**Background**

A rental firm hires out crop-spraying drones to farmers and contractors by the day. It needs a folding hexacopter that one crew can bring in a van, fill from a bucket, fly all day and hose down at night. Hirers are often new to it. They land hard, catch parts on crops and fold in a hurry. This is a middle-priced product: cost matters, but so does a short stay in the workshop.

**Goals**

- Carry 16 litres of spray and empty the tank in one flight, at 2 L/min or more.
- Stay up for 9 minutes with a full tank, drawing 4,350 W in loaded hover.
- Take off full at no more than 38 kg.
- Lift at least 1.6 times the take-off weight at full throttle, for gusts.
- Fold by hand, without tools, in 3 minutes, into a space 1.25 m square and 0.7 m high. Folded arms must stay put when carried.
- Let a depot replace a damaged arm with ordinary tools.

**Constraints**

- Volume: 3,000 a year.
- Battery: the firm's own pack, 44.4 V, 22 Ah, 5.7 kg, 160 × 212 × 76 mm, with a QS8 socket on top. It is changed in the field without tools.
- Filler opening: at least 75 mm clear.
- Landing: 3 g with all the weight on one side's ground support.
- Knocks: 50 N on a nozzle from any horizontal direction.
- It stands full on a 15 degree slope.
- Environment: 0 to 40 °C, dust, sun, farm chemicals, and washing with a garden hose.
- The maker has machining, sheet metal, welding, forging, casting, extrusion, tube work, plastics and rubber moulding, hollow moulding, printing and electronics assembly, in house or at suppliers. It has no carbon-fibre laminating.

# The design

**What the loads are**

Sixteen litres and a 5.7 kg battery are more than half of the 38 kg, so the middle of the machine has to be simple and light. At 38 kg each rotor carries 38 × 9.81 / 6 = 62 N in hover. I expect 120 N at full throttle from 44.4 V, and 150 N at 4,200 rpm from a freshly charged pack. I size the arms for 150 N. Landing gives the other case: 3 g on one skid, so two legs share it.

**Folding six arms round a tank**

The rotors stand 824 mm from the centre and their blades sweep 804 mm, which leaves 20 mm between discs. Open, the span is 2,452 mm, so the arms must fold to about half of that.

Folding them down is the obvious choice. With the hinge 451 mm inboard of the rotor and the arms 512 mm above the floor, the motor's rim would then hang 17 mm off the ground, and the sprayers would swing into the tank. I fold sideways instead, by 112 degrees. Each motor comes to rest just past the next arm's hinge, and the sprayers stay upright. With the blades folded back along the arms, everything lies in a circle of about 1.10 m. The price is that the six arms must go round together; one can't be folded alone.

The hinge sees 150 N × 451 mm = 68 N m. A pin with a latch would be quicker to work, but 0.1 mm of play across a 28 mm knuckle is 1.6 mm at the rotor, and hire use only makes it grow. So the pin just guides. The inner hinge has a half-shell tongue, the outer hinge a barrel that lies in it, and a 56 mm threaded sleeve draws both together on two cones of 4 degrees a side. The M5 pin is loose in a 5.2 mm hole and carries no bending while the sleeve is tight. The sleeve has 2 mm of travel left for wear. It takes eight turns to undo, slow but hard to get wrong. An acetal clip on each inner hinge swings out and snaps over the neighbour's folded tube.

**Arms without carbon fibre**

The outer arm is 35 mm aluminium tube with a 1 mm wall. Where it leaves the barrel, 376 mm from the rotor, 150 N gives 56 N m on 883 mm³, or 64 MPa. 6061-T6 yields near 276 MPa. A 1.5 mm wall would add about 50 g an arm for strength I don't need.

The inner arm is an extruded octagon, 35 mm across flats, so it can't turn in its socket and the rotor stays upright. Lands inside it, 3.2 mm thick, take the hinge's screws. At the body's face the moment is 150 N × 655 mm = 98 N m. Counted as a plain round tube with a 1.5 mm wall, it would see 77 MPa. The outer root bolt's holes leave about 1,020 mm³ of that tube, so 150 N × 682 mm = 102 N m gives 100 MPa there. The nylon hinges and sockets aren't calculated yet: their strength, creep and fatigue must be worked out before release.

**A body that can be hosed**

Two plates with tube clamps between them would be cheap to tool, but they leave the electronics open. I mould one tub in glass-filled nylon, 338 mm across its arm faces. Its sockets hold each arm over 74 mm with two M4 bolts; steel spacers stop those bolts crushing the tube. A closed socket would need six slides in a large mould. I leave the sockets open below and weld in a small moulded shell, 18,000 a year from one simple tool.

An ASA canopy closes the top on sponge, squeezed from 2.5 to 1.6 mm at the screws. The battery's and the pump's leads leave through split grommets, and a duckbill valve drains the well.

**Drives**

I buy the stator and magnets, rated at 2.5 N m with a 5.5 N m peak. Hover takes about 2 N m, and 150 N of thrust in proportion 4.8 N m. The rotor turns directly on two sealed 6001 bearings.

The speed controllers could sit in the body. Each handles 16 A × 44.4 V = 710 W; if 3% is lost, six of them put 128 W into a closed box. I put each one in a finned die-cast base under its motor, in the rotor's wash, potted in silicone. That base and a cap clamp the arm, with a peg and a rivet to keep the axis upright.

The blades are glass-filled nylon, about 85 g each by estimate. With the mass centre some 180 mm from the shaft, 4,200 rpm pulls at 3 kN. A bare M5 bolt would press the 6.3 mm thick eye at 95 MPa, so each blade turns on a 10 mm steel bush, which halves that. Eye and neck still need a spin test for fatigue.

**Tank, battery and legs**

The tank is rotationally moulded polyethylene with a 3.2 mm wall. Blow moulding is faster, but its tool is hard to justify for 3,000. All 18 threaded inserts sit in blind sockets, so no screw pierces the wall. Threaded necks are turned and welded on.

The battery goes on a plate on top of the tank, under the body. It slides in from the rear and is held by two straps. On top of the body it would raise the machine and cover the electronics.

The legs lean 18 degrees, which takes them past the 342 mm wide tank and puts the skids 528 mm apart. At 3 g on one skid, with the centre of mass about 20 mm forward and the legs 136 mm apart, the front leg takes 40 × 9.81 × 3 × 88 / 136 = 762 N, 139 mm outboard of its socket's mouth. An 18 × 1.5 mm tube has 296 mm³, so it sees 357 MPa. 6061-T6 would yield at 276; 7075-T6 yields near 500 MPa, so the legs are 7075. The tank stands on four clamps on the legs, each backed from below by the brace's fitting.

**Liquid and wiring**

A bought diaphragm pump, rated at 5 L/min and 3.5 bar, hangs on rubber dampers under the tank. A meter feeds it, and 8 mm hoses run to two sprayers under the side arms. Four 015 nozzles at 3 bar pass 4 × 0.59 = 2.4 L/min.

Two AWG12 leads and a signal pair run inside each arm, with slack for the fold, to plugs on one distribution board. It carries 98 A in hover.

**Building and mending**

Shells, inserts and board go into the body first, then the legs. Each arm is built complete on the bench with its potted drive, slid in, bolted and plugged. The tank goes up between the legs, and the clamps, braces and skids follow. Sprayers, electronics, canopy, propellers and battery come last. To change an arm, the depot takes off the canopy, unplugs and takes off the deck, pulls the arm's two plugs and undoes two bolts. On a side arm the spray hose comes off too.

**Check against the brief**

- 16 litres: to be tested by filling the first tank.
- 38 kg: missed, on my present estimate. The budget is 21.5 kg dry with battery, 37.5 kg full. Adding up the pieces gives about 24.2 kg, so a full tank makes 40 kg, and 38 kg allows 13.8 litres. That is the cost of aluminium and thicker nylon blades. I see no cheap way to take out 2.2 kg, so I ask the firm: may it take off at 40 kg and draw 4.7 kW, or will 13.8 litres a flight do, which keeps the weight limit, and the power limit if my 98 A holds, but needs a fill mark of its own, since the tank's marks stop at 12? Without a yes to either, the 2.2 kg must come out before release.
- 4,350 W: 98 A × 44.4 V = 4,351 W at 38 kg leaves no margin, and the 98 A is my estimate, so it isn't shown until a thrust stand confirms it. At 40 kg it rises to about 4.7 kW, so missed with a full tank.
- 9 minutes: at 4.7 kW this takes 705 of the pack's 977 Wh. To be tested.
- Thrust: 6 × 120 / (40 × 9.81) = 1.8 times the weight; to be tested, and with it the battery plug, which is rated at 110 A and carries 4,700 / 44.4 = 106 A in hover at 40 kg, and up to 6 × 58 = 348 A for seconds. A plug that burns out drops the machine, so the flight controller has yet to be set to cap the throttle at a lift of 1.6 times 40 kg, corrected for the pack's voltage, as a fresh pack lifts a quarter more. That gives up 0.2 of the 1.8 and still leaves 106 × 1.6^1.5 = 215 A, which the plug, the pack's fuse and protection board, and the power board must be shown to stand before release. If plug or pack can't, a lower cap misses the goal, and the firm must then choose between less lift and a stronger plug or pack.
- Spray rate: 2.4 L/min by the nozzles' rating, which empties 16 litres in about 7 minutes, within one flight; to be tested.
- Folded size: met, 1.10 m across and about 594 mm high, against 1.25 m and 0.7 m.
- Folding in 3 minutes: to be tested. It means 48 turns of sleeve.
- Folded arms staying put: to be tested; I estimate 25 N of grip.
- Battery: met. With its socket it needs 96 mm of height and has 159 mm, and straps and plug open by hand. Its plug is the only isolator.
- Filler: met, 85.4 mm for the 75 asked.
- Slope: met. Even with all mass at arm height, and 20 mm forward, it tips at 205 / 512, or 22 degrees, not at 15.
- Landing: the legs hold, at 357 of some 500 MPa. The inserts above them see about 2 kN each, which is high for nylon; these, the skids with their split fittings and the tank's clamps are to be tested. If the inserts pull out, through bolts must replace them.
- Nozzle knock: the stem sees 72 MPa in bending, or 83 MPa with the twist. At its peg holes, 50 N × 256 mm on about 97 mm³ makes 132 MPa, or 138 MPa with the twist, against 276, met; its moulded bar, and its clamp, which holds on the arm by friction alone, are to be tested. A clamp that turns would need a peg in the arm's tube.
- Washing, heat, sun, dust, chemicals and arm replacement: to be tested.
- Cost: not costed.

One more compromise: both spray bars face the same way, so the pattern sits 20 mm off centre.

design.py (build123d, millimetres) builds the pieces and their assembly, and ends with product, the parts list, where each made piece names the folder of its shop programs. Its other words: bodies: what moves as one, the first standing still; joins: how the copies of a body hold; joints: a tree, each at 0 in the pose drawn; stops: copies that meet at the end of a range; order: each copy with the way it comes from, and how far; show: about six seconds of the product at work; slings: cloth or cord fast to two bodies; limbs: a latch, tab or flap that bends as part of its piece; carries: the load of its use; yearly: how many are made in a year; spec: the ratings, loads, sizes and flows of such a product; drives: what moves each axis; tools: tool points with their payload; balances: it walks, flies, swims or balances; harnesses: wires and cables with their ends, holds and runs, cut to length; tolerances: datums, sizes and fits that matter, by piece. Part 1 of 4:

FILE: design.py
"""Folding crop-spraying hexacopter, 16 litres. The nose points to -y; arm 1 lies along +x."""
import functools
import math

from build123d import *


# ---- layout
ARMS = 6
ROTOR_R = 824  # centre to rotor axis
ARM_Z = 512  # floor to the arms' axes
FOLD_R, FOLD_Y, FOLD_ANGLE = 373, -24, 112  # the fold pin stands beside the tube
VOLTS, DRIVE_AMPS = 44.4, 16  # twelve cells; one drive in loaded hover
DRAFT, CAST_DRAFT = 0.6, 2
SHUT_OFF = 3  # the lean of faces on which a mould's halves shut on each other
CORNER_R, RIB_R = 1, 0.7  # the inside corners of mouldings, and of their narrow cells
M3_CLEAR, M4_CLEAR = 3.4, 4.5
THREAD_DEPTH, THREAD_RELIEF = 0.42, 1.5  # in pitches, of the caps' threads, which are cut after moulding
RELIEF_CLEAR = 0.5  # their relief grooves over the major diameter, to DIN 76
RIVET_D, RIVET_HOLE, RIVET_HEAD = 4, 4.1, 8.4
TAPPING_PILOT = 2.4  # for 2.9 thread-forming screws

# ---- body; heights from the arms' axes
FACE_R = 169  # centre to the face that an arm enters
BODY_QUARTER = [(FACE_R, 32), (133, 64), (112.2, 130.4), (45.3, FACE_R)]
RIM_Z, KNEE_Z, KEEL_Z, KEEL_SLOPE = 28, -26, -40, 42
BODY_WALL, RIB = 2.8, 1.5
WELL_R, WELL_FLOOR = 72, -37
CORRIDOR = 21  # half the width of the walls that flank an arm socket
RIBS_ABOVE, RIBS_BELOW = (108, 125, 142, 158), (84, 96)
SOCKET_FROM, SHELL_FROM, SHELL_TOP, SOCKET_WALL, SHELL_RIBS = 94.7, 100.5, -12, 3, (125, 142)
SOCKET_MOUTH = 4  # so deep, a socket's sides lean as the parting's step does
SOCKET_RIBS = (FACE_R - 1, SHELL_FROM + 2)  # where the socket's crush ribs start and end
GRILLE_X, GRILLE_Y, GRILLE_W = (155.5, 166), (-15, -9, -3, 3, 9, 15), 4
KEEL_FLUTES, KEEL_FLUTE_W = range(-35, 36, 7), 4
PAD_END, PAD_RIBS = 140, (101, 121)  # flat pads fore and aft, ribbed beneath
BAY_RIBS = [((95, 19), (95, 88)), ((115, 19), (115, 88)), ((135, 19), (135, 48)), ((95, 48), (135, 48)), ((135, 48), (144, 58)),
            ((95, 68), (134, 68)), ((95, 88), (127, 88)), ((95, 48), (60, 68)), ((95, 88), (77, 98)), ((121, 106), (84, 106))]
ROOT_BOLTS, ROOT_SEAT = (108, 142), 22.5
CANOPY_SCREW_R = 158
DECK_SCREWS = [(x, y) for x in (-17, 17) for y in (-89, 89)]
DECK_OUTLINE = [(75, -42, 6), (75, 42, 6), (22, 96, 6), (-22, 96, 6), (-75, 42, 6), (-75, -42, 6), (-22, -96, 6), (22, -96, 6)]
DECK_T, DECK_WINDOW, DECK_WINDOWS = 1.5, (36, 38), [(0, 47), (0, -47)]
ADAPTER_H, TAPE_T = 8, 1
CONTROLLER, POWER_MODULE, RECEIVER, GNSS = (50, 44, 15), (30, 44, 14), (48, 30, 12), (40, 12)
POWER_MODULE_X, PAD_Y, CAMERA_SOCKET_X = 52, 118, 16
BOARD_SCREWS = [(x, y) for x in (-57, 57) for y in (-33, 33)]
BOARD_Z, BOARD_R, BOARD_T = -29, 67, 1.6
DRIVE_SOCKET_R, SIGNAL_SOCKET_R, BATTERY_PADS, BATTERY_PAD_HOLE = 38, 54, [(6, 0), (-6, 0)], 5.6
BATTERY_GROMMET, PUMP_GROMMET, PUMP_HOLE = 36, 20, (0, -56)  # the plugs pass the holes
BATTERY_GRIP, PUMP_GRIP, LEAD_GRIP_Z = 14.6, 4.6, 15  # the grommets close on their leads this far under the well's floor
WELL_DRAIN, VALVE_HOLE, DRAIN_BOSS = (0, 56), 4, 2.5
CAMERA_Z, CAMERA_SCREW_X, LAMP_Z, WIRE_HOLE = 10, 19, 13, 10
ADAPTER_PARTING = 2  # from the adapter's rim, so that the gate's stub stands clear of the body
CAMERA_SEAL_D, CAMERA_SEAL_T, CAMERA_SEAL_GAP = 16, 2, 1.4  # a sponge ring on each face of the adapter

# ---- canopy; heights from its rim
SEAL_GAP, SEAL_T = 1.6, 2.5  # closed-cell EPDM sponge, self-adhesive on the body's side
CANOPY_WALL, CANOPY_SEAT, SEAL_WASHER_T = 2, 9.5, 0.5
CANOPY_POST, CANOPY_WELL, CANOPY_SLOT = 9.3, 7, 4.2  # radial slots take up what canopy and body shrink unlike
SKIRT_H, WING_H = 5, 12
SHOULDER_HALF = [(43, -162), (97, -131), (122, -55), (129, 2), (98, 42), (90, 135), (43, 162)]
SPINE_HALF = [(42, -154), (57, -80), (62, 0), (58, 80), (44, 154)]
CHEEK_HALF = [(40, -150), (76, -128), (103, -52), (106, -14), (66, 18), (40, 18)]
SHOULDER_DOME, CHEEK_DOME, SPINE_DOME = (39, 560), (44, 470), (52, 370)  # crown height, radius

# ---- arm tubes and fold; x from the fold pin, but the tubes' ends from the centre
TUBE_D, TUBE_WALL, TUBE_CORNER = 35, 1.5, 6.5
LAND_T, LAND_W = 3.2, 6  # four lands inside the inner tube take the hinge's screws
OUTER_WALL = 1
SPACER_D, SPACER_WALL, SPACER_L = 6, 0.9, TUBE_D - LAND_T  # set through the top wall, spacers keep the root bolts from crushing the tube
INNER_FROM, INNER_TO = 95, 350
OUTER_FROM, OUTER_L = 390, 380
SLIP = 0.1  # a side, round a drawn tube in its socket
PROFILE_SLIP, CRUSH_R = 0.2, 1  # the same round the extruded inner tube, and the radius of four crush ribs that centre it
RUBBER_GRIP = 0.5  # a side, where rubber is stretched on or pushed in
COLLAR_D, COLLAR_L, COLLAR_RIBS = 52, 14, 36
HINGE_FROM, HINGE_WALL, HINGE_SCREWS = -83, 4.5, (-67, -38)
HINGE_CORNER_R = 2  # in the corners of the inner hinge's socket and cable way
STOP_X, TONGUE_END, BARREL_END = 12, 52, 75
STOP_RELIEF = 0.4  # the open stop bears only on the side far from the pin
BED_R, BARREL_R, CABLE_BORE = 20.4, 21.5, 31
BARREL_RIVET_X, BARREL_RIVET_Y = 65, 20.8  # two sunk rivets, on the tube's neutral axis, clock it and back the bond
# The sleeve runs on the tongue's trapezoidal thread alone, and wedges tongue and barrel together on two cones that they share.
LOCK_D, LOCK_CORE, LOCK_PITCH, LOCK_FLANK, LOCK_TURNS = 50, 46.4, 5, 15, 8
RIDGE_W, RIDGE_END, LOCK_PLAY, LOCK_RELIEF = 1.8, 36, 0.2, (34, 38.5)
GROOVE_W, GROOVE_SHIFT = 2.1, 0.18  # the sleeve's groove, drawn up against the ridges' inboard flanks
LOCK_CONE, MOUTH_CONE, NOSE_CONE = 4, (25.3, 18.5), (LOCK_CORE / 2, 38)  # half angle; radius and x of a point on each
LOCK_CHAMFER = 1.8  # at both ends of the sleeve's thread, so that its ridge runs out blunt
TAKE_UP = 2  # travel that the tight sleeve has left, for wear
SLEEVE_D, SLEEVE_FROM, SLEEVE_END, SLEEVE_FLUTES = 56, 14, 80, 30
KNUCKLE_R, KNUCKLE_H, EAR_Z, FOLD_PIN = 6.5, 14, 25, 5
KNUCKLE_HOLE = FOLD_PIN + 0.2  # loose, so that the locked fold leaves the pin unloaded
EAR_OUTLINE = [(-21, -8), (-19, -32, 4), (7.5, -32, 6), (9.5, -12), (9.5, 12), (-8, 12), (-10, -2)]
EAR_POCKETS = [[(-17, -29.5), (-12.5, -29.5), (-12.5, -22), (-17.6, -22)], [(-10.5, -29.5), (-5.5, -29.5), (-6, -23), (-10.5, -21)], [(-18, -19), (-6, -20), (-17.5, -10)],
               [(-15, -9), (-4, -18.5), (-2, -18), (-7, -3)], [(0, -18), (6, -19), (7, -3), (-4.5, -3)], [(-7, -1), (7, -1), (7, 9.5), (-6, 9.5)]]
BUNG_L, BUNG_HOLE, BUNG_HOLE_AT, BUNG_SLIT = 6, 9.6, (-8, -4), 0.6  # the slit lets the lead in, and shuts in the tube
INNER_BUNG_R, OUTER_BUNG_R = INNER_FROM + BUNG_L / 2, OUTER_FROM + OUTER_L - BUNG_L / 2
CLIP_PIN, CLIP_LUG_Z, CLIP_STOP_Z, CLIP_STOP_T = (-1, 30), 15, 12, 3
CLIP_JAW, CLIP_L, CLIP_T, CLIP_H, CLIP_EAR, CLIP_PARKED = 71, 91, 14, 24, 22, 173
CLIP_LIP, CLIP_ROOT, CLIP_SPREAD = 13.5, (42, 8.4), 6  # the sprung jaw: its lip over the tube's axis, where it bends, and how far
CLIP_CATCH, CLIP_SKEW = 116, 19  # swung to its stop, it takes the folded tube aslant, inboard of motor and sprayer

# ---- drive; from where the rotor's axis meets the arm's
MOTOR_D, MOTOR_TOP = 88, 36
BASE_TOP, BASE_FLOOR, BASE_BOTTOM, BASE_WALL = -0.5, -20, -24.5, 2.2
CLAMP_FROM, CLAMP_TO, CLAMP_EAR = -102, -46, 5
CLAMP_SCREWS = [(x, y) for x in (-95, -66) for y in (-24, 24)]
CLAMP_RIBS, CLAMP_RIVET_X, CLAMP_RIVET_Z = (-88.5, -84.5, -80.5, -76.5, -72.5), -80.5, 21.4
CARRIER_SCREW_R, CARRIER_SEAT = 37, -17.5
ESC_Z, ESC_R, ESC_SCREWS = -18, 38.4, [(0, 34), (0, -34)]
LENS_X, LENS_Z, LENS_HOLE = -48, BASE_BOTTOM, 7
LAMP_TONGUE, DAM_T, RESIN_Z = 9, 1.5, -11  # the board reaches over the lens; a dam keeps the resin from the tube
BRIDGE_PITCH, CAN_SEAT, CAN_H, SMALL_PARTS_H = 12.4, 10.5, 12.5, 3  # on the controller
ESC_CANS = [(-23.5, BRIDGE_PITCH), (-23.5, -BRIDGE_PITCH), (14.3, -26.5)] + [(31.5, n * BRIDGE_PITCH) for n in (-1, 0, 1)]  # its capacitors
DRAIN_D = 3  # in the tray's wall, level with the resin
STATOR_D, STATOR_BORE, STATOR_Z, STATOR_H, SLOTS, POLES = 81, 54, 8, 18, 36, 42
YOKE_BORE, YOKE_Z, BELL_Z = 85, 3.5, 29
SHAFT_D, BELL_BORE, SHAFT_END, PILOT_D, PILOT_H = 12, 12.5, -4, 16, 3
JOURNAL_D, BELL_SEAT_D, HEAD_D = SHAFT_D - 0.02, BELL_BORE + 0.04, PILOT_D - 0.04  # slid and bonded in the bearings, pressed in the bell (H7/s6), free in the hub
BEARING_D, BEARING_W, TOWER_TOP, TOWER_BORE = 28, 8, 27, 24  # 6001
BEARING_SEAT = BEARING_D - 0.01  # the middle of M7
PRELOAD_SPRING, PRELOAD_GAP = (15.6, 12.8, 0.2), 0.9  # a wave spring under the bell sets both bearings to 20 N
FLANGE_TOP, SPIGOT_D, SPIGOT_Z = 2.5, 83.1, -2.5
RIM_BREAK = (0.3, 0.6)  # the chamfer on the flange's open edge, across and along the axis
CIRCLIP_GROOVE, CIRCLIP_W, LEAD_IN = 11.5, 1.1, 0.5
COIL_HEAD, PHASE_Y = 2.5, 34  # where the winding's leads pass the carrier

# ---- propeller
PIVOT_R, HUB_PCD, HUB_SEAT, HUB_T = 40, 28, 48.5, 3.5
WASHER_T, ROOT_T, ROOT_D, HUB_PLATE_T = 1, 6.3, 32, 2.5
# Each blade swings on a bush that is seated in hub and plate, and drawn tight by a through bolt with a lock nut.
PIVOT_D, PIVOT_HOLE, PIVOT_BORE, PIVOT_POST, BUSH_FLANGE = 10, 10.05, 5.1, 19, (14, 1.5)
BUSH_FOOT, PIVOT_NUT_Z = HUB_SEAT - 1.5, HUB_SEAT - 3.5
WAVE_GAP, WAVE_T = 1.2, 0.5  # a wave washer, 2 high when free, gives each blade its friction; drawn flat
HUB_TOP = HUB_SEAT + WAVE_GAP + ROOT_T + 2 * WASHER_T
HUB_QUARTER = [(PIVOT_R + 12, 12, 11), (32, 12, 8), (25, 9.5, 8), (14, 16, 6)]
HUB_OUTLINE = [(i * x, j * y, r) for i, j in ((1, 1), (-1, 1), (-1, -1), (1, -1)) for x, y, r in HUB_QUARTER[::i * j]]
HUB_WINDOW_D, HUB_SLOT, HUB_SLOT_W = 10, (16, 26), 6
PROP_ANGLE, BLADE_FOLD = 88, 128  # blades to arm, as parked; a blade folds until it meets the hub
BLADE_LAND = 0.9
# span from the pivot, leading edge, trailing edge, thickness, blade angle (11 inch pitch), rise
BLADE_ROWS = [(2, 12.5, -12.5, 6.1, 0, 0), (14, 12.5, -12.5, 6.1, 0, 0), (26, 13, -13, 6.3, 7, 0), (42, 16, -21, 6.3, 16, 0), (60, 18, -38, 6.4, 20, 0.2), (80, 19, -46, 6.3, 19.5, 0.4),
              (105, 19, -48, 6, 17, 0.6), (145, 18, -44, 5.4, 13.5, 1), (200, 16, -37, 4.6, 10.5, 1.5), (260, 13, -29, 3.8, 8.5, 2), (315, 10, -22, 2.8, 7, 2.5), (362, 7, -16, 2, 6, 3)]
BLADE_STEP = 12

# ---- landing gear
LEG_D, LEG_WALL, LEG_Y, LEG_LEAN = 18, 1.5, 68, 18
SKID_X, FOAM_D, FOAM_FROM, FOAM_TO, FOAM_END = 264, 34, 92, 228, 6
SKID_Z, BRACE_Z, FOAM_BORE = FOAM_D / 2, 210, LEG_D - 0.6
SOCKET_SCREWS = [(x, y) for x in (95, 115) for y in (48, 88)]
SOCKET_L, SOCKET_FLOOR, SOCKET_BOLT, SOCKET_FLANGE, SOCKET_FLAT = 44, 8, 30, 3.5, 14
TEE_L, TEE_BRANCH, TEE_WALL, TEE_GAP, TEE_EAR, TEE_BOSS = 40, 36, 3, 0.3, 3.6, 9.5
TANK_CLAMP_H, TAB_T, PINCH_X, PINCH_Y = 18, 6, 15.5, 3.7

# ---- tank; heights from the floor
TANK_WALL, TANK_EDGE, TANK_CREASE, TANK_TOP = 3.2, 9, 5, 323
NECK_LEAN, NECK_AT, NECK_D, NECK_H, NECK_BORE, NECK_PITCH = 15, (0, -249, 306), 100, 44, 85.4, 6  # from pipe 110 SDR 9
OUTLET_AT, OUTLET_D, OUTLET_H, OUTLET_BORE, OUTLET_PITCH = (0, -34, 142), 42, 22, 33.4, 3  # from pipe 50 SDR 6
NECK_FLANGE, NECK_CHAMFER, NECK_SPIGOT, SPIGOT_PLAY = 3, 2, 1.8, 0.2  # the spigot's wall and its play a side
NECK_HOLE, OUTLET_HOLE = (bore + 2 * (NECK_SPIGOT + SPIGOT_PLAY) for bore in (NECK_BORE, OUTLET_BORE))
CHIN_SLOPE, CHIN_AT = 10, (0, -150, 146)
BELT = [(0, (171, 0, 230)), (-32, (70, -275, 290)), (-55, (34, -316, 285)), (-90, (0, -317, 285)), (42, (146, 150, 240)), (90, (0, 172, 250))]  # bearing, a point
FACETS = [(0, 90, (0, 0, TANK_TOP)), (-90, 90 - NECK_LEAN, NECK_AT), (0, 28, (171, 0, 262)), (-40, 48, (118, -172, 318)), (45, 40, (112, 124, 323)),
          (90, NECK_LEAN - 90, OUTLET_AT), (-90, CHIN_SLOPE - 90, CHIN_AT), (0, -55, (171, 0, 194)), (-90, -51, (0, -184, 152)), (-42, -33, (92, -184, 156))]  # bearing, rise, a point
CHEEK = [(-40, 66, (95, -200, 288)), (-72, 35, (95, -168, 312)), (-8, 32, (64, -215, 306))]  # the hollows beside the neck
GRIP = [(0, 84, (130, 0, 305)), (0, 20, (114, 0, 323)), (90, 28, (120, -26, 323)), (-90, 28, (120, 26, 323))]
LEVELS, LEVEL_Y = (200, 216, 232, 248, 264), (-196, -172)  # ticks at 4, 6, 8, 10 and 12 litres
TRAY_Z, TRAY_X, TRAY_FRONT = 306, 95, -120
LEDGE_Z, LEDGE_X, LEDGE_Y, LEDGE_SCREW_X = 252, 145, 88, 158
LUG_Z, POCKET_X, POCKET_W = 233, 144, 32  # the tank stands on the clamps' tabs, in four pockets under its ledges
NUT_HOLE, NUT_DEPTH, NUT_FLANGE = 7, 8, 2  # blind M4 inserts; the wall runs unbroken round them
PLATE_SCREWS = [(x, y) for x in (-62, 62) for y in (-104, 122)]
SPARE_NUTS = [(x, y) for x in (-112, 112) for y in (-75, 85)] + [(0, -148)]  # on the shoulders and ahead of the tray
PUMP_PLATE_SCREWS = [(x, y) for x in (-22, 22) for y in (-12, 44)]
HOSE_TEE_SCREW = (30, -52)  # on the face round the outlet
CAP_D, CAP_H, CAP_WALL, GASKET_T, GASKET_GAP = 116, 28, 2.5, 3, 2
TETHER_BORE, VENT_D = NECK_D - 4 * RUBBER_GRIP, 2.5
CAP_THREAD, OUTLET_THREAD, THREAD_WALL, STUD_D, OUTLET_BOSS = 21, 15, 2.5, 8, 9
NECK_THREAD, OUTLET_NECK_THREAD = CAP_THREAD + NECK_PITCH / 2, OUTLET_THREAD + OUTLET_PITCH / 2  # the caps stop on their gaskets, short of the run-out
PORT_D, PORT_PITCH, PORT_DRILL = 13.16, 1.337, 11.8  # G1/4
PLATE_T, BATTERY_PLATE_T = 1.5, 2
PLATE_OUTLINE = [(-88, -113, 10), (88, -113, 10), (88, 132, 10), (30, 132, 6), (22, 150, 8), (-22, 150, 8), (-30, 132, 6), (-88, 132, 10)]
PLATE_EYE = (0, 134)
STRAP_Y, STRAP_W, STRAP_T, STRAP_X = (-55, 73), 20, 2, 82
STRAP_CHANNEL = (32, 2.5)  # across the tray, under each strap
BATTERY = (160, 212, 76)
BATTERY_Y, PLUG_L = 9, 30
BATTERY_MAT = (154, 208, 2.5)  # higher than the screws' heads, so that the battery slides in

# ---- pump and sprayers
PUMP_PLATE, DAMPER_H, DAMPER_HOLE = (100, 112), 12, 8
DAMPERS = [(x, y) for x in (-40, 40) for y in (-46, 46)]
PUMP_SCREWS = [(x, y) for x in (-32, 32) for y in (-26, 22)]
PUMP_AXIS, PORT_Y, PORT_X, PUMP_WASHER_T = 26, -38, 66, 0.8
SPRAYER_R, STEM_D, STEM_WALL, BAR_Z = 703, 16, 1, -198
NOZZLE_X, NOZZLE_SCREWS, NOZZLE_TOP = (-118, 157), (12, 20), 8
BAR_W, BAR_H, BAR_WALL, BAR_SOCKET, BAR_BOLT, BAR_FLAT = 14, 19, 2.5, 26, 18, 11.2
SPRAY_CLAMP_L, SPRAY_CLAMP_BRANCH = 28, 52
STEM_PEG, STEM_PEG_HOLE = 36, 5  # a peg in each half of the clamp carries and clocks the stem
FITTING_D, FITTING_REACH, FITTING_EYE = 15, 23, 11
ELBOW_REACH, STUD_AXIS, STUD_REACH, METER_L, METER_SOCKET, HOSE_STOP = 25, 16.5, 27, 68, 22, 8

UP = (Align.CENTER, Align.CENTER, Align.MIN)
DOWN = (Align.CENTER, Align.CENTER, Align.MAX)
CUT, KEEP = Mode.SUBTRACT, Mode.INTERSECT
ALONG_X, ALONG_Y = Plane.YZ, Plane.ZX
TO_X, TO_Y, FROM_Y = Rot(0, 90, 0), Rot(-90, 0, 0), Rot(90, 0, 0)  # z to +x, +y and -y


# ---------------------------------------------------------------- features
def outline(corners):
    """A sketch through corners (x, y) or (x, y, radius)."""
    if sum(a[0] * b[1] - b[0] * a[1] for a, b in zip(corners, corners[1:] + corners[:1])) < 0:
        corners = corners[::-1]
    with BuildSketch() as sketch:
        Polygon(*[c[:2] for c in corners], align=None)
        for x, y, radius in (c for c in corners if len(c) == 3):
            fillet(sketch.vertices().sort_by_distance((x, y, 0))[0], radius)
    return sketch.sketch


def rectangle(x0, x1, y0, y1, radius=0):
    return [(x, y, radius) if radius else (x, y) for x, y in ((x0, y0), (x1, y0), (x1, y1), (x0, y1))]


def both_sides(half):
    """The corners of one side, followed by their mirror images in x."""
    return half + [(-c[0], *c[1:]) for c in half[::-1]]


def polar(radius, angle):
    return radius * math.cos(math.radians(angle)), radius * math.sin(math.radians(angle))


def slope(angle):
    return math.tan(math.radians(angle))


def hexagon(across, at=(0, 0)):
    return [(at[0] + x, at[1] + y) for x, y in (polar(across / math.sqrt(3), 30 + 60 * k) for k in range(6))]


def octagon(grow=0, radius=0):
    """The inner arm's section, grown all round, with corners of this radius."""
    a, b = TUBE_D / 2 + grow, TUBE_D / 2 - TUBE_CORNER + grow * slope(22.5)
    return [(x, y, radius) if radius else (x, y) for x, y in ((a, -b), (a, b), (b, a), (-b, a), (-a, b), (-a, -b), (-b, -a), (b, -a))]


def strip(a, b, width):
    """The corners of a rib from a to b."""
    x, y = polar(width / 2, math.degrees(math.atan2(b[1] - a[1], b[0] - a[0])) + 90)
    return [(a[0] - x, a[1] - y), (b[0] - x, b[1] - y), (b[0] + x, b[1] + y), (a[0] + x, a[1] + y)]


def prism(corners, start, end, taper=0, plane=Plane.XY):
    """The outline extruded from start to end along the plane's normal, narrowing by the draft angle."""
    way = plane.z_dir * math.copysign(1, end - start)
    with BuildPart() as block:
        extrude(plane.offset(start) * outline(corners), amount=abs(end - start), dir=way)
        if taper:
            draft([f for f in block.faces() if abs(f.normal_at().dot(way)) < 0.5], Plane(plane.offset(start).origin, z_dir=way), taper)
    return block.part


def pad(corners, start, end, taper=0, plane=Plane.XY, mode=Mode.ADD):
    add(prism(corners, start, end, taper, plane), mode=mode)


def twin_pad(corners, height, taper=DRAFT, plane=Plane.XY, mode=Mode.ADD):
    """A pad drafted to both sides of the parting plane."""
    add(prism(corners, 0, height, taper, plane) + prism(corners, 0, -height, taper, plane), mode=mode)


def revolved(profile, plane=Plane.XY):
    """The profile (radius, height) revolved about the plane's normal."""
    with BuildPart() as ring:
        revolve(Plane.XZ * outline(profile), Axis.Z)
    return plane * ring.part


def spin(profile, plane=Plane.XY, mode=Mode.ADD):
    add(revolved(profile, plane), mode=mode)


def pegs(places, d, start, end, taper=0, plane=Plane.XY, mode=Mode.ADD):
    """Round bosses of diameter d at start, narrowing toward end."""
    peg = revolved([(0, start), (d / 2, start), (d / 2 - abs(end - start) * slope(taper), end), (0, end)])
    add([plane.location * Pos(x, y) * peg for x, y in places], mode=mode)


def bores(places, d, start, end, taper=0, plane=Plane.XY):
    pegs(places, d, start, end, taper, plane, CUT)


def sharp_edges(part, inside, mouths=(), angle=20):
    """The inside or the outside edges at which two faces meet at this angle or more, but for those at the mouths' heights."""
    sides = {}
    for face in part.faces():
        for edge in face.edges():
            if not any(all(abs((edge @ u).Z - z) < 0.01 for u in (0, 0.5, 1)) for z in mouths):
                sides.setdefault(edge, []).append((face.normal_at(edge @ 0.5), edge % 0.5))
    return [edge for edge, ((a, along), *others) in sides.items() for b, _ in others if a.get_angle(b) > angle and (a.cross(b).dot(along) < 0) == inside]


def rounded(pockets, mouths, radius=CORNER_R):
    """The pockets' rooms with round corners and floors; they open at these heights."""
    return [cell.fillet(radius, sharp_edges(cell, False, mouths)) for cell in pockets.solids()]


def circle_of(radius, count, first=0):
    return [polar(radius, first + 360 * k / count) for k in range(count)]


def tube(d, wall, length):
    with BuildPart() as piece:
        with BuildSketch():
            Circle(d / 2)
            Circle(d / 2 - wall, mode=CUT)
        extrude(amount=length)
    return piece.part


CENTRE = [(0, 0)]
BODY_OUTLINE = both_sides([(x, -y) for x, y in BODY_QUARTER[::-1]] + BODY_QUARTER)


def inset(corners, by):
    """An anticlockwise outline moved inward."""
    moved = []
    for a, b, c in zip(corners[-1:] + corners, corners, corners[1:] + corners[:1]):
        u, v = (Vector(b) - Vector(a)).normalized(), (Vector(c) - Vector(b)).normalized()
        step = by / (1 + u.dot(v))
        moved.append((b[0] - (u.Y + v.Y) * step, b[1] + (u.X + v.X) * step))
    return moved


# ---------------------------------------------------------------- body and canopy
def sector(bearing, start, end):
    """The plan between two arms' corridors; from the well's wall if start is None."""
    flank = lambda u: (u, (u / 2 - CORRIDOR) / math.cos(math.radians(30)))
    wall = WELL_R + 2
    corner = wall / math.cos(math.radians(30))
    near = flank(start or wall * math.cos(math.radians(30)) + CORRIDOR / 2)
    plan = [near, flank(end), (end, -flank(end)[1]), (near[0], -near[1])] + ([] if start else [(corner, 0)])
    return [tuple(Vector(p).rotate(Axis.Z, bearing))[:2] for p in plan]


def well():
    return rounded(prism(hexagon(2 * WELL_R), RIM_Z, WELL_FLOOR, DRAFT), [RIM_Z], BODY_WALL / 2)


def crush_ribs(mouth, end, turns=(45, 135, 225, 315)):
    """Beads along x that touch the inner tube's bevels, each with a lead-in; a tube at its upper size shaves them."""
    rib = revolved([(0, mouth), (CRUSH_R / 2, mouth), (CRUSH_R, mouth + math.copysign(4, end - mouth)), (CRUSH_R, end), (0, end)], ALONG_X)
    return [Rot(turn, 0, 0) * Pos(0, (TUBE_D - TUBE_CORNER) / math.sqrt(2) + CRUSH_R) * rib for turn in turns]


def socket_window(start, end, grow, way, flare=DRAFT):
    """The room for a length of inner tube, open upward (way 1) or downward (way -1). The two meet at the shell's inner end."""
    (a, _), (_, b), reach = *octagon(grow)[:2], 1 - KEEL_Z
    waist = a + b * slope(flare)
    with BuildPart() as room:
        pad(both_sides([(b, -way * a), (a, -way * b), (waist, 0), (waist + reach * slope(DRAFT), way * reach)]), start - 2, end + 2, plane=ALONG_X)
        near, far = (reach * slope(SHUT_OFF if x >= SHELL_FROM else 1) for x in (start, end))
        pad([(way * reach, start - near), (way * reach, end + far), (-way * reach, end - far), (-way * reach, start + near)], -CORRIDOR, CORRIDOR, plane=ALONG_Y, mode=KEEP)
    return room.part


def shell_room():
    """The seat of a socket's shell, which tapers upward all round."""
    low = KEEL_Z - 1
    with BuildPart() as room:
        pad(rectangle(SOCKET_FROM, FACE_R + 3, 2 - CORRIDOR, CORRIDOR - 2), low, SHELL_TOP, 1)
        split(bisect_by=Plane((SHELL_FROM, 0, 0), z_dir=(1, 0, -slope(SHUT_OFF))))
    return room.part


def socket_windows(way):
    """What of one arm socket opens this way: upward its inner end and the cable trough, downward all the rest."""
    if way > 0:
        return [socket_window(SOCKET_FROM, SHELL_FROM, PROFILE_SLIP, way), socket_window(WELL_R - 2, INNER_FROM + 1, -TUBE_WALL, way)]
    return [socket_window(SHELL_FROM, FACE_R - 1, PROFILE_SLIP, way), socket_window(FACE_R - SOCKET_MOUTH, FACE_R + 1, PROFILE_SLIP, way, SHUT_OFF), shell_room()]


def hull():
    """The body's outside, below the arms' axes."""
    with BuildPart() as form:
        pad(BODY_OUTLINE, 0, KNEE_Z, DRAFT)
        pad(inset(BODY_OUTLINE, -KNEE_Z * slope(DRAFT)), KNEE_Z, KEEL_Z, KEEL_SLOPE)
    return form.part


def shell_pockets():
    """What the core forms under a socket's shell: pockets between the ribs, a well for each nut, and the grille."""
    bolts = [(x, 0) for x in ROOT_BOLTS]
    with BuildPart() as room:
        pad(rectangle(ROOT_BOLTS[0] - 6.5, GRILLE_X[0] - 2, 4 - CORRIDOR, CORRIDOR - 4), KEEL_Z, SHELL_TOP, DRAFT)
        ribs = [((WELL_R, 0), (FACE_R, 0))] + [((x, -CORRIDOR), (x, CORRIDOR)) for x in SHELL_RIBS]
        add([prism(strip(a, b, RIB), KEEL_Z, 0, -DRAFT) for a, b in ribs], mode=CUT)
        bores(bolts, 14.5, KEEL_Z, 0, -DRAFT)
        pegs(bolts, 11.5, KEEL_Z, SHELL_TOP, DRAFT)
        add([prism(rectangle(*GRILLE_X, y - GRILLE_W / 2, y + GRILLE_W / 2), KEEL_Z, SHELL_TOP, DRAFT) for y in GRILLE_Y])
        pad(octagon(SOCKET_WALL), 0, FACE_R, plane=ALONG_X, mode=CUT)
    return rounded(room.part, [KEEL_Z])


def make_socket_shell():
    with BuildPart() as shell:
        add(shell_room() & hull())
        split(bisect_by=Plane((FACE_R + KNEE_Z * slope(DRAFT), 0, KNEE_Z), z_dir=(-1, 0, -slope(DRAFT))))  # its outer end draws upward from the knee, as its sides do
        pad(octagon(PROFILE_SLIP), 0, FACE_R, plane=ALONG_X, mode=CUT)
        add(crush_ribs(*SOCKET_RIBS, (225, 315)))
        add(shell_pockets(), mode=CUT)
        bores([(x, 0) for x in ROOT_BOLTS], 4.2, KEEL_Z, 0)
    return shell.part


def make_body(drilled=True):
    with BuildPart() as tub:  # the inside of the outer wall
        lining = inset(BODY_OUTLINE, BODY_WALL)
        pad(lining, RIM_Z, KNEE_Z + 1, DRAFT)
        pad(inset(lining, (RIM_Z - KNEE_Z - 1) * slope(DRAFT)), KNEE_Z + 1, WELL_FLOOR, KEEL_SLOPE)
    with BuildPart() as corridor:  # ribbed pockets over and under an arm socket
        for z, reach, stations in ((RIM_Z, FACE_R - BODY_WALL, RIBS_ABOVE), (KEEL_Z, RIBS_BELOW[-1], RIBS_BELOW)):
            pad(rectangle(WELL_R + 2, reach, 2 - CORRIDOR, CORRIDOR - 2), z, math.copysign(5, z), DRAFT)
            ribs = [((WELL_R, 0), (FACE_R, 0))] + [((x, -CORRIDOR), (x, CORRIDOR)) for x in stations]
            add([prism(strip(a, b, RIB), z, 0, -DRAFT) for a, b in ribs], mode=CUT)
        bores([(x, 0) for x in ROOT_BOLTS], 11.5, RIM_Z, 0, -DRAFT)
        bores([(CANOPY_SCREW_R, 0)], 8, RIM_Z, 0, -DRAFT)
        pad(octagon(SOCKET_WALL), 0, FACE_R, plane=ALONG_X, mode=CUT)
    with BuildPart() as bay:  # ribbed above, flat beneath for a leg socket
        pad(sector(30, None, FACE_R + 10), RIM_Z, KNEE_Z + 3, DRAFT)
        add(tub.part, mode=KEEP)
        add([prism(strip(a, b, RIB), RIM_Z, KNEE_Z, -DRAFT) for a, b in BAY_RIBS], mode=CUT)
        bores(SOCKET_SCREWS, 10, KNEE_Z + 13, KNEE_Z, -DRAFT)
        bores([BAY_RIBS[2][1]], 4, RIM_Z, KNEE_Z, -DRAFT)
        pad(sector(30, None, FACE_R + 10), KEEL_Z, KNEE_Z, DRAFT)
    with BuildPart() as end:  # under a flat pad, and the wire pocket behind the nose or tail
        pad(sector(90, None, PAD_END), KEEL_Z, RIM_Z - 2.5, DRAFT)
        ribs = [((-60, y), (60, y)) for y in PAD_RIBS] + [((0, 70), (0, PAD_END + 1))] + [((x, PAD_RIBS[0]), (x, PAD_END + 1)) for x in (-22, 22)]
        add([prism(strip(a, b, RIB), KEEL_Z, RIM_Z, -DRAFT) for a, b in ribs], mode=CUT)
        bores([p for p in DECK_SCREWS if p[1] > 0], 6.5, RIM_Z - 11, RIM_Z, -DRAFT)
        add(prism(sector(90, PAD_END + 2, FACE_R + 10), RIM_Z, KEEL_Z, DRAFT) & tub.part)
    with BuildPart() as flutes:  # in the keel's bevel, at nose and tail
        for x in KEEL_FLUTES:
            pad(rectangle(x - KEEL_FLUTE_W / 2, x + KEEL_FLUTE_W / 2, FACE_R - 10, FACE_R + 1), KEEL_Z, KNEE_Z + 1.2, 1)
        add(Pos(0, 0, 1.5) * hull(), mode=CUT)
    corridor, bay, end = (rounded(room.part, [RIM_Z, KEEL_Z], radius) for room, radius in ((corridor, CORNER_R), (bay, RIB_R), (end, CORNER_R)))
    with BuildPart() as body:
        pad(BODY_OUTLINE, 0, RIM_Z, DRAFT)
        add(hull())
        add(well(), mode=CUT)
        pegs(BOARD_SCREWS, 7, BOARD_Z, WELL_FLOOR, -1)
        pegs(circle_of(24, ARMS, 30), 4, BOARD_Z, WELL_FLOOR, -1)  # posts take the push of the plugs
        bores(BOARD_SCREWS, TAPPING_PILOT, BOARD_Z, WELL_FLOOR - 0.8)
        bores(CENTRE, BATTERY_GROMMET, KEEL_Z, WELL_FLOOR)
        bores([PUMP_HOLE], PUMP_GROMMET, KEEL_Z, WELL_FLOOR)
        pegs([WELL_DRAIN], 10, KEEL_Z, KEEL_Z - DRAIN_BOSS, 5)
        bores([WELL_DRAIN], VALVE_HOLE, KEEL_Z - DRAIN_BOSS, WELL_FLOOR)
        bores(DECK_SCREWS, TAPPING_PILOT, RIM_Z, RIM_Z - 9)
        bores(LEG_SCREWS, 5, KNEE_Z, KNEE_Z + 10.5)  # for M4 inserts
        with PolarLocations(0, ARMS):
            add(socket_windows(1) + socket_windows(-1), mode=CUT)
            bolts = [(x, 0) for x in ROOT_BOLTS]
            bores(bolts, M4_CLEAR, 0, RIM_Z)
            bores(bolts, 8, RIM_Z, ROOT_SEAT, 1)
            bores([(CANOPY_SCREW_R, 0)], 4, RIM_Z, RIM_Z - 7)  # for M3 inserts
            add(corridor, mode=CUT)
            add(crush_ribs(*SOCKET_RIBS, (45, 135)))
        with PolarLocations(0, 2):
            add([*bay, *(cell.mirror(Plane.XZ) for cell in bay), *end, flutes.part], mode=CUT)
        if drilled:
            bores([(CAMERA_Z, 0)], WIRE_HOLE, -FACE_R - 1, 6 - FACE_R, plane=ALONG_Y)
            bores([(CAMERA_Z, x) for x in (-CAMERA_SCREW_X, CAMERA_SCREW_X)], M3_CLEAR, -FACE_R - 1, 6 - FACE_R, plane=ALONG_Y)
            bores([(LAMP_Z, 0)], WIRE_HOLE, FACE_R + 1, FACE_R - 6, plane=ALONG_Y)
    return body.part


LEG_SCREWS = [(i * x, j * y) for i in (1, -1) for j in (-1, 1) for x, y in SOCKET_SCREWS]


def canopy_form(wall):
    """The canopy's outside, or its inside one wall further in: a bevelled skirt, then shoulders, cheeks and spine, each a crowned tier."""
    with BuildPart() as form:
        skirt = inset(BODY_OUTLINE, wall)
        knee = SKIRT_H - wall * slope(15)
        pad(skirt, 0, knee, 2)
        pad(inset(skirt, knee * slope(2)), knee, WING_H - wall, 30)
        for half, (crown, radius), lean in ((SHOULDER_HALF, SHOULDER_DOME, 35), (CHEEK_HALF, CHEEK_DOME, 30), (SPINE_HALF, SPINE_DOME, 28)):
            foot = WING_H - wall - 1
            with BuildPart() as tier:
                pad(inset(both_sides(half), wall / math.cos(math.radians(lean)) - (wall + 1) * slope(lean)), foot, crown + 1, lean)
                with Locations((0, 0, crown - radius)):
                    Sphere(radius - wall, rotation=(90, 0, 0), mode=KEEP)
        fillet([edge for edge in sharp_edges(form.part, not wall, angle=40) if (edge @ 0.5).Z > foot], CORNER_R)
    return form.part


def make_canopy():
    screws = circle_of(CANOPY_SCREW_R, ARMS)
    with BuildPart() as room:
        add(canopy_form(CANOPY_WALL))
        bores(screws, CANOPY_POST, 0, 30, -2)
    with BuildPart() as canopy:
        add(canopy_form(0))
        add(room.part, mode=CUT)
        pegs(screws, CANOPY_POST, 0, -SEAL_GAP, 2)  # the posts limit the seal's squeeze
        with BuildSketch(Plane.XY.offset(-SEAL_GAP)), PolarLocations(CANOPY_SCREW_R, ARMS):
            SlotOverall(CANOPY_SLOT, M3_CLEAR)
        extrude(amount=SEAL_GAP + CANOPY_SEAT, mode=CUT)
        bores(screws, CANOPY_WELL, CANOPY_SEAT, 30, -2)
    return canopy.part


SEAL_OUTSIDE, SEAL_INSIDE = inset(BODY_OUTLINE, 0.3), inset(BODY_OUTLINE, BODY_WALL + 1)


def make_canopy_seal():
    with BuildPart() as seal:
        pad(SEAL_OUTSIDE, 0, SEAL_T)
        pad(SEAL_INSIDE, 0, SEAL_T, mode=CUT)
    return seal.part


def make_camera_adapter():
    """A hollow plinth; z points out of the nose."""
    screws = [(x, 0) for x in (-CAMERA_SCREW_X, CAMERA_SCREW_X)]
    with BuildPart() as room:
        pad(rectangle(-34, 34, -13, 13, 4), 0, ADAPTER_H - 2, 12)
        bores(screws, 7, 0, ADAPTER_H - 1, -1)
        bores(CENTRE, CAMERA_SEAL_D - 1, CAMERA_SEAL_GAP, ADAPTER_H - 1, -1)
        bores(CENTRE, CAMERA_SEAL_D + 4, ADAPTER_H - CAMERA_SEAL_GAP - 2, ADAPTER_H - 1, -1)
    with BuildPart() as adapter:
        for z, taper in ((0, 1), (ADAPTER_H, 15)):
            pad(rectangle(-36, 36, -15, 15, 6), ADAPTER_PARTING, z, taper)
        add(rounded(room.part, [0], RIB_R), mode=CUT)
        bores(screws, M3_CLEAR, 0, ADAPTER_H)
        bores(CENTRE, CAMERA_SEAL_D + 1, ADAPTER_H - CAMERA_SEAL_GAP, ADAPTER_H, -1)
        bores(CENTRE, WIRE_HOLE, 0, ADAPTER_H, 1)
    return adapter.part


def deck_window(grow=0):
    x, y = (size / 2 + grow for size in DECK_WINDOW)
    return rectangle(-x, x, -y, y, 6 + grow)


def make_deck():
    with BuildPart() as deck:
        pad(DECK_OUTLINE, 0, DECK_T)
        with Locations(*DECK_WINDOWS):
            pad(deck_window(), 0, DECK_T, mode=CUT)
        bores(DECK_SCREWS, M3_CLEAR, 0, DECK_T)
    return deck.part


def make_power_board():
    with BuildPart() as board:
        pad(hexagon(2 * BOARD_R), 0, BOARD_T)
        bores(BOARD_SCREWS, 3.2, 0, BOARD_T)
        bores([PUMP_HOLE], PUMP_GROMMET - 5, 0, BOARD_T)
        bores(BATTERY_PADS, BATTERY_PAD_HOLE, 0, BOARD_T)
    return board.part


# ---------------------------------------------------------------- arms
def lands(near, far, wide, start, end, first=0):
    """Four bars along x, a quarter turn apart."""
    return [Rot(turn, 0, 0) * prism(rectangle(near, far, -wide / 2, wide / 2), start, end, plane=ALONG_X) for turn in range(first, 360, 90)]


def tube_hollow(grow=0):
    """The inside of the inner tube, grown all round."""
    (a, b), land, half = octagon(grow - TUBE_WALL)[1], TUBE_D / 2 - LAND_T + grow, LAND_W / 2 - grow
    quarter = [(a, -b), (a, -half), (land, -half), (land, half), (a, half), (a, b)]
    return [(c * x - s * y, s * x + c * y) for c, s in ((1, 0), (0, 1), (-1, 0), (0, -1)) for x, y in quarter]


def make_inner_tube():
    """Along x from its inner end."""
    with BuildPart() as arm:
        pad(octagon(), 0, INNER_TO - INNER_FROM, plane=ALONG_X)
        pad(tube_hollow(), 0, INNER_TO - INNER_FROM, plane=ALONG_X, mode=CUT)
        bolts = [(x - INNER_FROM, 0) for x in ROOT_BOLTS]
        bores(bolts, 4.1, -TUBE_D, 0)
        bores(bolts, SPACER_D + 0.1, 0, TUBE_D)
        tapped = [FOLD_R + x - INNER_FROM for x in HINGE_SCREWS]
        bores([(x, 0) for x in tapped], 3, -TUBE_D, TUBE_D)
        bores([(0, x) for x in tapped], 3, -TUBE_D, TUBE_D, plane=ALONG_Y)
    return arm.part


def make_root_spacer():
    return tube(SPACER_D, SPACER_WALL, SPACER_L)


def make_root_collar():
    """A ribbed boot; z points away from the body."""
    r = COLLAR_D / 2
    with BuildPart() as collar:
        spin([(r - 3, 0), (r, 0), (r, COLLAR_L, 3), (0, COLLAR_L), (0, COLLAR_L - 4), (r - 3, COLLAR_L - 4)])
        pad(octagon(-RUBBER_GRIP), 0, COLLAR_L, mode=CUT)
        with PolarLocations(r, COLLAR_RIBS):
            Box(1.6, 1.8, COLLAR_L, align=UP, mode=CUT)
    return collar.part


def hinge_socket(end=HINGE_FROM):
    """The inner tube's room in the inner hinge: drafted, but for a straight seat under each row of screws and a crush rib on each bevel."""
    seats = lands(TUBE_D / 2 + PROFILE_SLIP, TUBE_D, LAND_W, 0, end) + crush_ribs(HINGE_FROM, 0)
    return prism(octagon(PROFILE_SLIP + 0.05, HINGE_CORNER_R), INNER_TO - FOLD_R, end, -0.5, ALONG_X) - seats


def on_cone(cone, x):
    return cone[0] + (cone[1] - x) * slope(LOCK_CONE), x


def lock_seat(start, end):
    """The profile that tongue and barrel have in common: mouth cone, the thread's core and nose cone."""
    return [(0, start), on_cone(MOUTH_CONE, start), MOUTH_CONE, (LOCK_CORE / 2, MOUTH_CONE[1]), NOSE_CONE, on_cone(NOSE_CONE, end), (0, end)]


def lock_thread(crest, width, shift=0):
    """Turns of the lock's thread along z, of that radius and width at the crest."""
    root = LOCK_CORE / 2 - 0.5
    foot = width / 2 + (crest - root) * slope(LOCK_FLANK)
    section = Plane.XZ * outline([(root, -foot), (crest, -width / 2), (crest, width / 2), (root, foot)])
    with BuildPart() as turn:
        sweep(section, Edge.make_helix(LOCK_PITCH, LOCK_PITCH, crest), is_frenet=True)
    return [Pos(0, 0, z + shift) * turn.part for z in range(SLEEVE_FROM, RIDGE_END, LOCK_PITCH)]


def hinge_mouth(end=TONGUE_END):
    """What is open toward the outer arm: the cable way, the knuckle's slot and the bed of the barrel."""
    with BuildPart() as room:
        pad(rectangle(-45, -6, -KNUCKLE_H - 0.2, KNUCKLE_H + 0.2), -KNUCKLE_R - 3, STOP_X, -DRAFT, ALONG_X)
        fillet(room.edges().group_by(Axis.X)[0], CORNER_R)
        pad(octagon(-0.3, HINGE_CORNER_R), STOP_X, INNER_TO - FOLD_R + 2, DRAFT, ALONG_X)
        fillet(room.edges().group_by(Axis.X)[0], RIB_R)
        pad(octagon(-TUBE_WALL, HINGE_CORNER_R), INNER_TO - FOLD_R + 2, INNER_TO - FOLD_R, DRAFT, ALONG_X)
        pegs(CENTRE, 2 * BED_R, STOP_X, end, -0.5, ALONG_X)
    return room.part


def make_inner_hinge(drilled=True):
    flat = TUBE_D / 2 + HINGE_WALL
    skin = octagon(HINGE_WALL)
    skin = skin[:1] + [(flat + 0.2, 0)] + skin[1:5] + [(-flat - 0.2, 0)] + skin[5:]
    lock, (x, y) = SLEEVE_D / 2, CLIP_PIN
    foot, tip = (tuple(Vector(CLIP_PIN) + Vector(along, -(CLIP_T + CLIP_STOP_T) / 2).rotate(Axis.Z, CLIP_PARKED - CLIP_CATCH))[:2] for along in (-6, 9))
    with BuildPart() as fan:  # pockets between the ears' ribs
        for cell in EAR_POCKETS:
            for way in (1, -1):
                pad(cell, way * EAR_Z, way * 1.5, 1)
        pad(skin, HINGE_FROM, STOP_X, plane=ALONG_X, mode=CUT)
        pad(rectangle(-KNUCKLE_R - 5.5, STOP_X, -45, 0), -KNUCKLE_H - HINGE_WALL, KNUCKLE_H + HINGE_WALL, mode=CUT)
    with BuildPart() as tongue:
        add([TO_X * turn for turn in lock_thread(LOCK_D / 2 - LOCK_PLAY, RIDGE_W)])
        pad(rectangle(MOUTH_CONE[1] - 1, RIDGE_END, 0, lock), -lock, lock, mode=KEEP)
        spin(lock_seat(STOP_X - 3, TONGUE_END), ALONG_X)
        pad(rectangle(STOP_X - STOP_RELIEF, TONGUE_END, -lock, 2), -lock, lock, mode=CUT)
        pad(rectangle(0, STOP_X, -lock, -12), -lock, lock, mode=CUT)
    with BuildPart() as hinge:
        pad(skin, HINGE_FROM, STOP_X - 3, plane=ALONG_X)
        twin_pad(EAR_OUTLINE, EAR_Z)
        twin_pad(rectangle(x - 2, x + 2, 18, y), CLIP_LUG_Z)
        for way in (1, -1):
            pegs([CLIP_PIN], 9, 0, way * CLIP_LUG_Z, DRAFT)
        add(rounded(fan.part, [EAR_Z, -EAR_Z], RIB_R), mode=CUT)
        add(tongue.part)
        twin_pad(strip(foot, tip, CLIP_STOP_T), CLIP_STOP_Z)  # the clip's stop
        for way in (1, -1):  # blanks for a mast's cable hole
            pegs([(sum(HINGE_SCREWS) / 2, 0)], 14, way * (flat - 1), way * (flat + 1), 10)
        add([hinge_socket(), hinge_mouth()], mode=CUT)
        bores([(s, 0) for s in HINGE_SCREWS], M3_CLEAR, -EAR_Z, EAR_Z)
        bores([(0, FOLD_Y)], 9, EAR_Z, EAR_Z - 3)
        for way in (1, -1):  # cored leads for the drills
            bores([(0, FOLD_Y)], FOLD_PIN - 0.2, way * EAR_Z, 0, DRAFT)
            bores([CLIP_PIN], 3, way * CLIP_LUG_Z, 0, DRAFT)
        if drilled:
            bores([(0, s) for s in HINGE_SCREWS], M3_CLEAR, -EAR_Z, EAR_Z, plane=ALONG_Y)
            bores([(0, FOLD_Y)], FOLD_PIN + 0.1, -EAR_Z, EAR_Z)
            bores([CLIP_PIN], 3.2, -EAR_Z, EAR_Z)
    return hinge.part


def barrel_socket():
    """The outer tube's room, with its bond line; four straight ribs centre the tube."""
    seat, r = OUTER_FROM - FOLD_R, TUBE_D / 2 + SLIP
    room = revolved([(0, seat), (r, seat), (r + (BARREL_END - seat) * slope(0.5), BARREL_END), (0, BARREL_END)], ALONG_X)
    return room - lands(TUBE_D / 2 + SLIP / 2, TUBE_D, 2, 0, BARREL_END)


def barrel_mouth(end=-KNUCKLE_R):
    """The cable way, flaring toward the inner hinge, and the flutes that core out the collar."""
    seat = OUTER_FROM - FOLD_R
    with BuildPart() as room:
        pegs(CENTRE, CABLE_BORE, seat, end, -3, ALONG_X)
        with Locations(*[Rot(turn, 0, 0) for turn in range(-70, 71, 20)]):
            pad(rectangle(-20.1, -14, -1.8, 1.8), seat + 3, end, -DRAFT, ALONG_X)
    return room.part


RIVET_SINK = (RIVET_HEAD - RIVET_D) / 2 / slope(59)
BARREL_RIVETS = [Pos(BARREL_RIVET_X, 0) * Rot(turn, 0, 0) * Pos(0, 0, BARREL_RIVET_Y) for turn in (-90, 90)]


def make_outer_hinge(drilled=True):
    step = TONGUE_END + TAKE_UP
    with BuildPart() as collar:  # the smooth half that faces the tongue
        spin(lock_seat(STOP_X, step + 1), ALONG_X)
        twin_pad(rectangle(STOP_X + 0.2, BARREL_END, -SLEEVE_D, -1), SLEEVE_D / 2, mode=KEEP)
    with BuildPart() as hinge:
        spin([(0, STOP_X), (BED_R, STOP_X), (BED_R + (step - STOP_X) * slope(0.5), step), (BARREL_R, step + 1), (BARREL_R, BARREL_END, 1), (0, BARREL_END)], ALONG_X)
        add(collar.part)
        twin_pad([(-KNUCKLE_R, FOLD_Y - KNUCKLE_R, 6), (5, FOLD_Y - KNUCKLE_R, 4), (STOP_X + 0.5, -22), (STOP_X + 0.5, -18.5), (STOP_X + 4, -17), (STOP_X + 4, -12),
                  (STOP_X - 2, -12, 4), (-KNUCKLE_R, FOLD_Y + 4, 5)], KNUCKLE_H)  # the knuckle
        add([barrel_socket(), barrel_mouth()], mode=CUT)
        for way in (1, -1):
            pad([(4.6, -27), (9.6, -21.8), (4.6, -21.8)], way * KNUCKLE_H, way * 1.2, 1, mode=CUT)
            bores([(0, FOLD_Y)], FOLD_PIN - 0.2, way * KNUCKLE_H, 0, DRAFT)
        if drilled:
            bores([(0, FOLD_Y)], KNUCKLE_HOLE, -EAR_Z, EAR_Z)
            with Locations(*BARREL_RIVETS):
                bores(CENTRE, RIVET_HOLE, 0, -5)
                spin([(0, 1), (RIVET_HEAD / 2, 1), (RIVET_HEAD / 2, 0), (RIVET_D / 2, -RIVET_SINK), (0, -RIVET_SINK)], mode=CUT)
    return hinge.part

def make_lock_sleeve(threaded=True):
    """Along z, which is measured from the fold pin."""
    r, mouth, shoulder, nose = SLEEVE_D / 2, MOUTH_CONE[1] + TAKE_UP, BARREL_END + TAKE_UP, SLEEVE_END - 22
    with BuildPart() as sleeve:
        spin([on_cone(MOUTH_CONE, SLEEVE_FROM), (r + 0.5, SLEEVE_FROM), (r, nose), (r - 1.5, nose + 1), (r - 2.2, SLEEVE_END, 4), (TUBE_D / 2 + 0.25, SLEEVE_END),
              (TUBE_D / 2 + 0.25, shoulder), (BARREL_R + LOCK_PLAY, shoulder), on_cone(NOSE_CONE, TONGUE_END + TAKE_UP + 1), NOSE_CONE,
              (LOCK_CORE / 2 + LOCK_PLAY, LOCK_RELIEF[0]), (LOCK_CORE / 2 + 2 * LOCK_PLAY, mouth + LOCK_CHAMFER), on_cone(MOUTH_CONE, mouth)])
        with PolarLocations(0, SLEEVE_FLUTES):
            pad(rectangle(r - 0.5, r + 2, -1.1, 1.1), mouth, nose + 1, -DRAFT, mode=CUT)
        if threaded:
            bores(CENTRE, LOCK_D + LOCK_PLAY, *LOCK_RELIEF)
            bores(CENTRE, LOCK_D + LOCK_PLAY, LOCK_RELIEF[0], LOCK_RELIEF[0] - LOCK_CHAMFER, 45)
            for turn in lock_thread(LOCK_D / 2, GROOVE_W, GROOVE_SHIFT):
                add(turn, mode=CUT)
    return sleeve.part


def make_arm_clip():
    """Parks the neighbouring arm: a stiff ledge carries the tube, and a sprung jaw snaps over it. Its pin stands along y, and it reaches along x."""
    back = [(6, CLIP_LUG_Z), (-4, CLIP_LUG_Z), (-4, CLIP_EAR, 2), (14, CLIP_EAR, 10), (40, 13.5, 20), (CLIP_JAW - 3, CLIP_H - 1.5, 22)]
    jaw = back + [(CLIP_L - 5, 19, 6), (CLIP_L, 20.4), (CLIP_L, 18), (CLIP_L - 7, CLIP_LIP, 2), (CLIP_JAW, CLIP_LIP)]
    ledge = back + [(CLIP_L - 5, 21, 6), (CLIP_L, 22.4), (CLIP_L, 20.2), (CLIP_L - 9, TUBE_D / 2, 6), (CLIP_JAW, TUBE_D / 2)]
    cells = [rectangle(x, x + 8, y - 3, y + 3) for x in (9, 19.5, 30) for y in (-8, 0, 8)] + [rectangle(40.5, 50, -4.8, 4.8)]
    cells += [[(x, way * y) for x, y in ((8, 12.5), (35, 12.5), (14, 19.4), (3.5, 19.6), (3.5, 17), (8, 17))] for way in (1, -1)]
    cells += [[(40, -6.8), (51, -6.8), (54, -12), (60, -17.8), (40, -11.8)]]
    root, gap = CLIP_ROOT  # a slit makes the jaw long enough to spring
    slit = [(root - 2, gap - 0.8, 0.6), (CLIP_JAW - 6, gap - 0.8), (CLIP_JAW - 6, 16.8), (root + 1.5, gap + 1.2, 6), (root - 2, gap + 0.6, 0.6)]
    seats = [(z, SlotOverall(TUBE_D / math.cos(math.radians(CLIP_SKEW)) + 2 * z * slope(CLIP_SKEW), TUBE_D + 2 * z * slope(DRAFT))) for z in (0, CLIP_T)]
    with BuildPart() as clip:
        twin_pad(jaw + [(c[0], -c[1], *c[2:]) for c in ledge[::-1]], CLIP_T / 2)
        twin_pad(slit, CLIP_T / 2, -DRAFT, mode=CUT)
        for way in (1, -1):
            loft([Pos(CLIP_JAW, 0, way * z) * seat for z, seat in seats], mode=CUT)
            add(rounded(Compound([prism(cell, way * CLIP_T / 2, way, 1) for cell in cells]), [way * CLIP_T / 2], RIB_R), mode=CUT)
        bores(CENTRE, 3.2, -CLIP_H, CLIP_H, plane=ALONG_Y)
    return clip.part


def make_inner_bung():
    """In the tube's mouth; it keeps the wet that enters at the fold out of the body, and grips the drive's lead; along x."""
    with BuildPart() as bung:
        pad(tube_hollow(RUBBER_GRIP), -BUNG_L / 2, BUNG_L / 2, plane=ALONG_X)
        bores([(BUNG_HOLE_AT[0], 0)], BUNG_HOLE, -BUNG_L, BUNG_L, plane=ALONG_X)
        pad(strip((BUNG_HOLE_AT[0], 0), (BUNG_HOLE_AT[0], TUBE_D), BUNG_SLIT), -BUNG_L, BUNG_L, plane=ALONG_X, mode=CUT)
    return bung.part


def make_outer_bung():
    """The same at the motor."""
    r = TUBE_D / 2 - OUTER_WALL + RUBBER_GRIP
    with BuildPart() as bung:
        spin([(0, -BUNG_L / 2), (r, -BUNG_L / 2, 1), (r, BUNG_L / 2, 1), (0, BUNG_L / 2)], ALONG_X)
        bores([(0, BUNG_HOLE_AT[1])], BUNG_HOLE, -BUNG_L, BUNG_L, plane=ALONG_X)
        pad(strip((0, BUNG_HOLE_AT[1]), (0, TUBE_D), BUNG_SLIT), -BUNG_L, BUNG_L, plane=ALONG_X, mode=CUT)
    return bung.part


def make_outer_tube():
    """Along z; the holes at its two ends, square to each other, set the rotor's axis upright."""
    with BuildPart() as arm:
        add(tube(TUBE_D, OUTER_WALL, OUTER_L))
        bores([(FOLD_R + BARREL_RIVET_X - OUTER_FROM, 0)], RIVET_HOLE, -TUBE_D, TUBE_D, plane=ALONG_Y)
        bores([(0, ROTOR_R + CLAMP_RIVET_X - OUTER_FROM)], RIVET_HOLE, -TUBE_D, TUBE_D, plane=ALONG_X)
    return arm.part


# ---------------------------------------------------------------- drives and propellers
TUBE_END = OUTER_FROM + OUTER_L - ROTOR_R
CARRIER_SCREWS = circle_of(CARRIER_SCREW_R, 4, 45)
HUB_SCREWS = circle_of(HUB_PCD / 2, 4, 45)
PIVOTS = [(PIVOT_R, 0), (-PIVOT_R, 0)]


def tray():
    """The controller's room in the motor base, with the leads' trough and the channel to the lamp."""
    r = MOTOR_D / 2 - BASE_WALL
    with BuildPart() as room:
        spin([(0, BASE_TOP), (r, BASE_TOP), (r - 0.7, BASE_FLOOR, 1.5), (0, BASE_FLOOR)])
        with PolarLocations(0, 4, 45):
            pad([(r + 4, -4), (r + 4, 4), (CARRIER_SCREW_R - 4, 4, 3.5), (CARRIER_SCREW_R - 4, -4, 3.5)], SPIGOT_Z - 0.1, BASE_BOTTOM, -CAST_DRAFT, mode=CUT)
        bores(ESC_SCREWS, 7, ESC_Z, BASE_BOTTOM, -5)
        with BuildPart():
            pegs(CENTRE, TUBE_D - 2 * TUBE_WALL, TUBE_END, -34, plane=ALONG_X)
            pad(rectangle(TUBE_END, -34, -LAMP_TONGUE / 2 - 1, LAMP_TONGUE / 2 + 1), BASE_FLOOR, 0, -CAST_DRAFT)
            pad(rectangle(TUBE_END + DAM_T + 0.3, 0, -r, r), BASE_FLOOR, 0, -CAST_DRAFT, mode=KEEP)
    return room.part


def comb(shell):
    """The ribs round the tube clamp, between its screws."""
    for x in CLAMP_RIBS:
        spin([(10, x - 1.4), (shell + 7, x - 0.7), (shell + 7, x + 0.7), (10, x + 1.4)], ALONG_X)
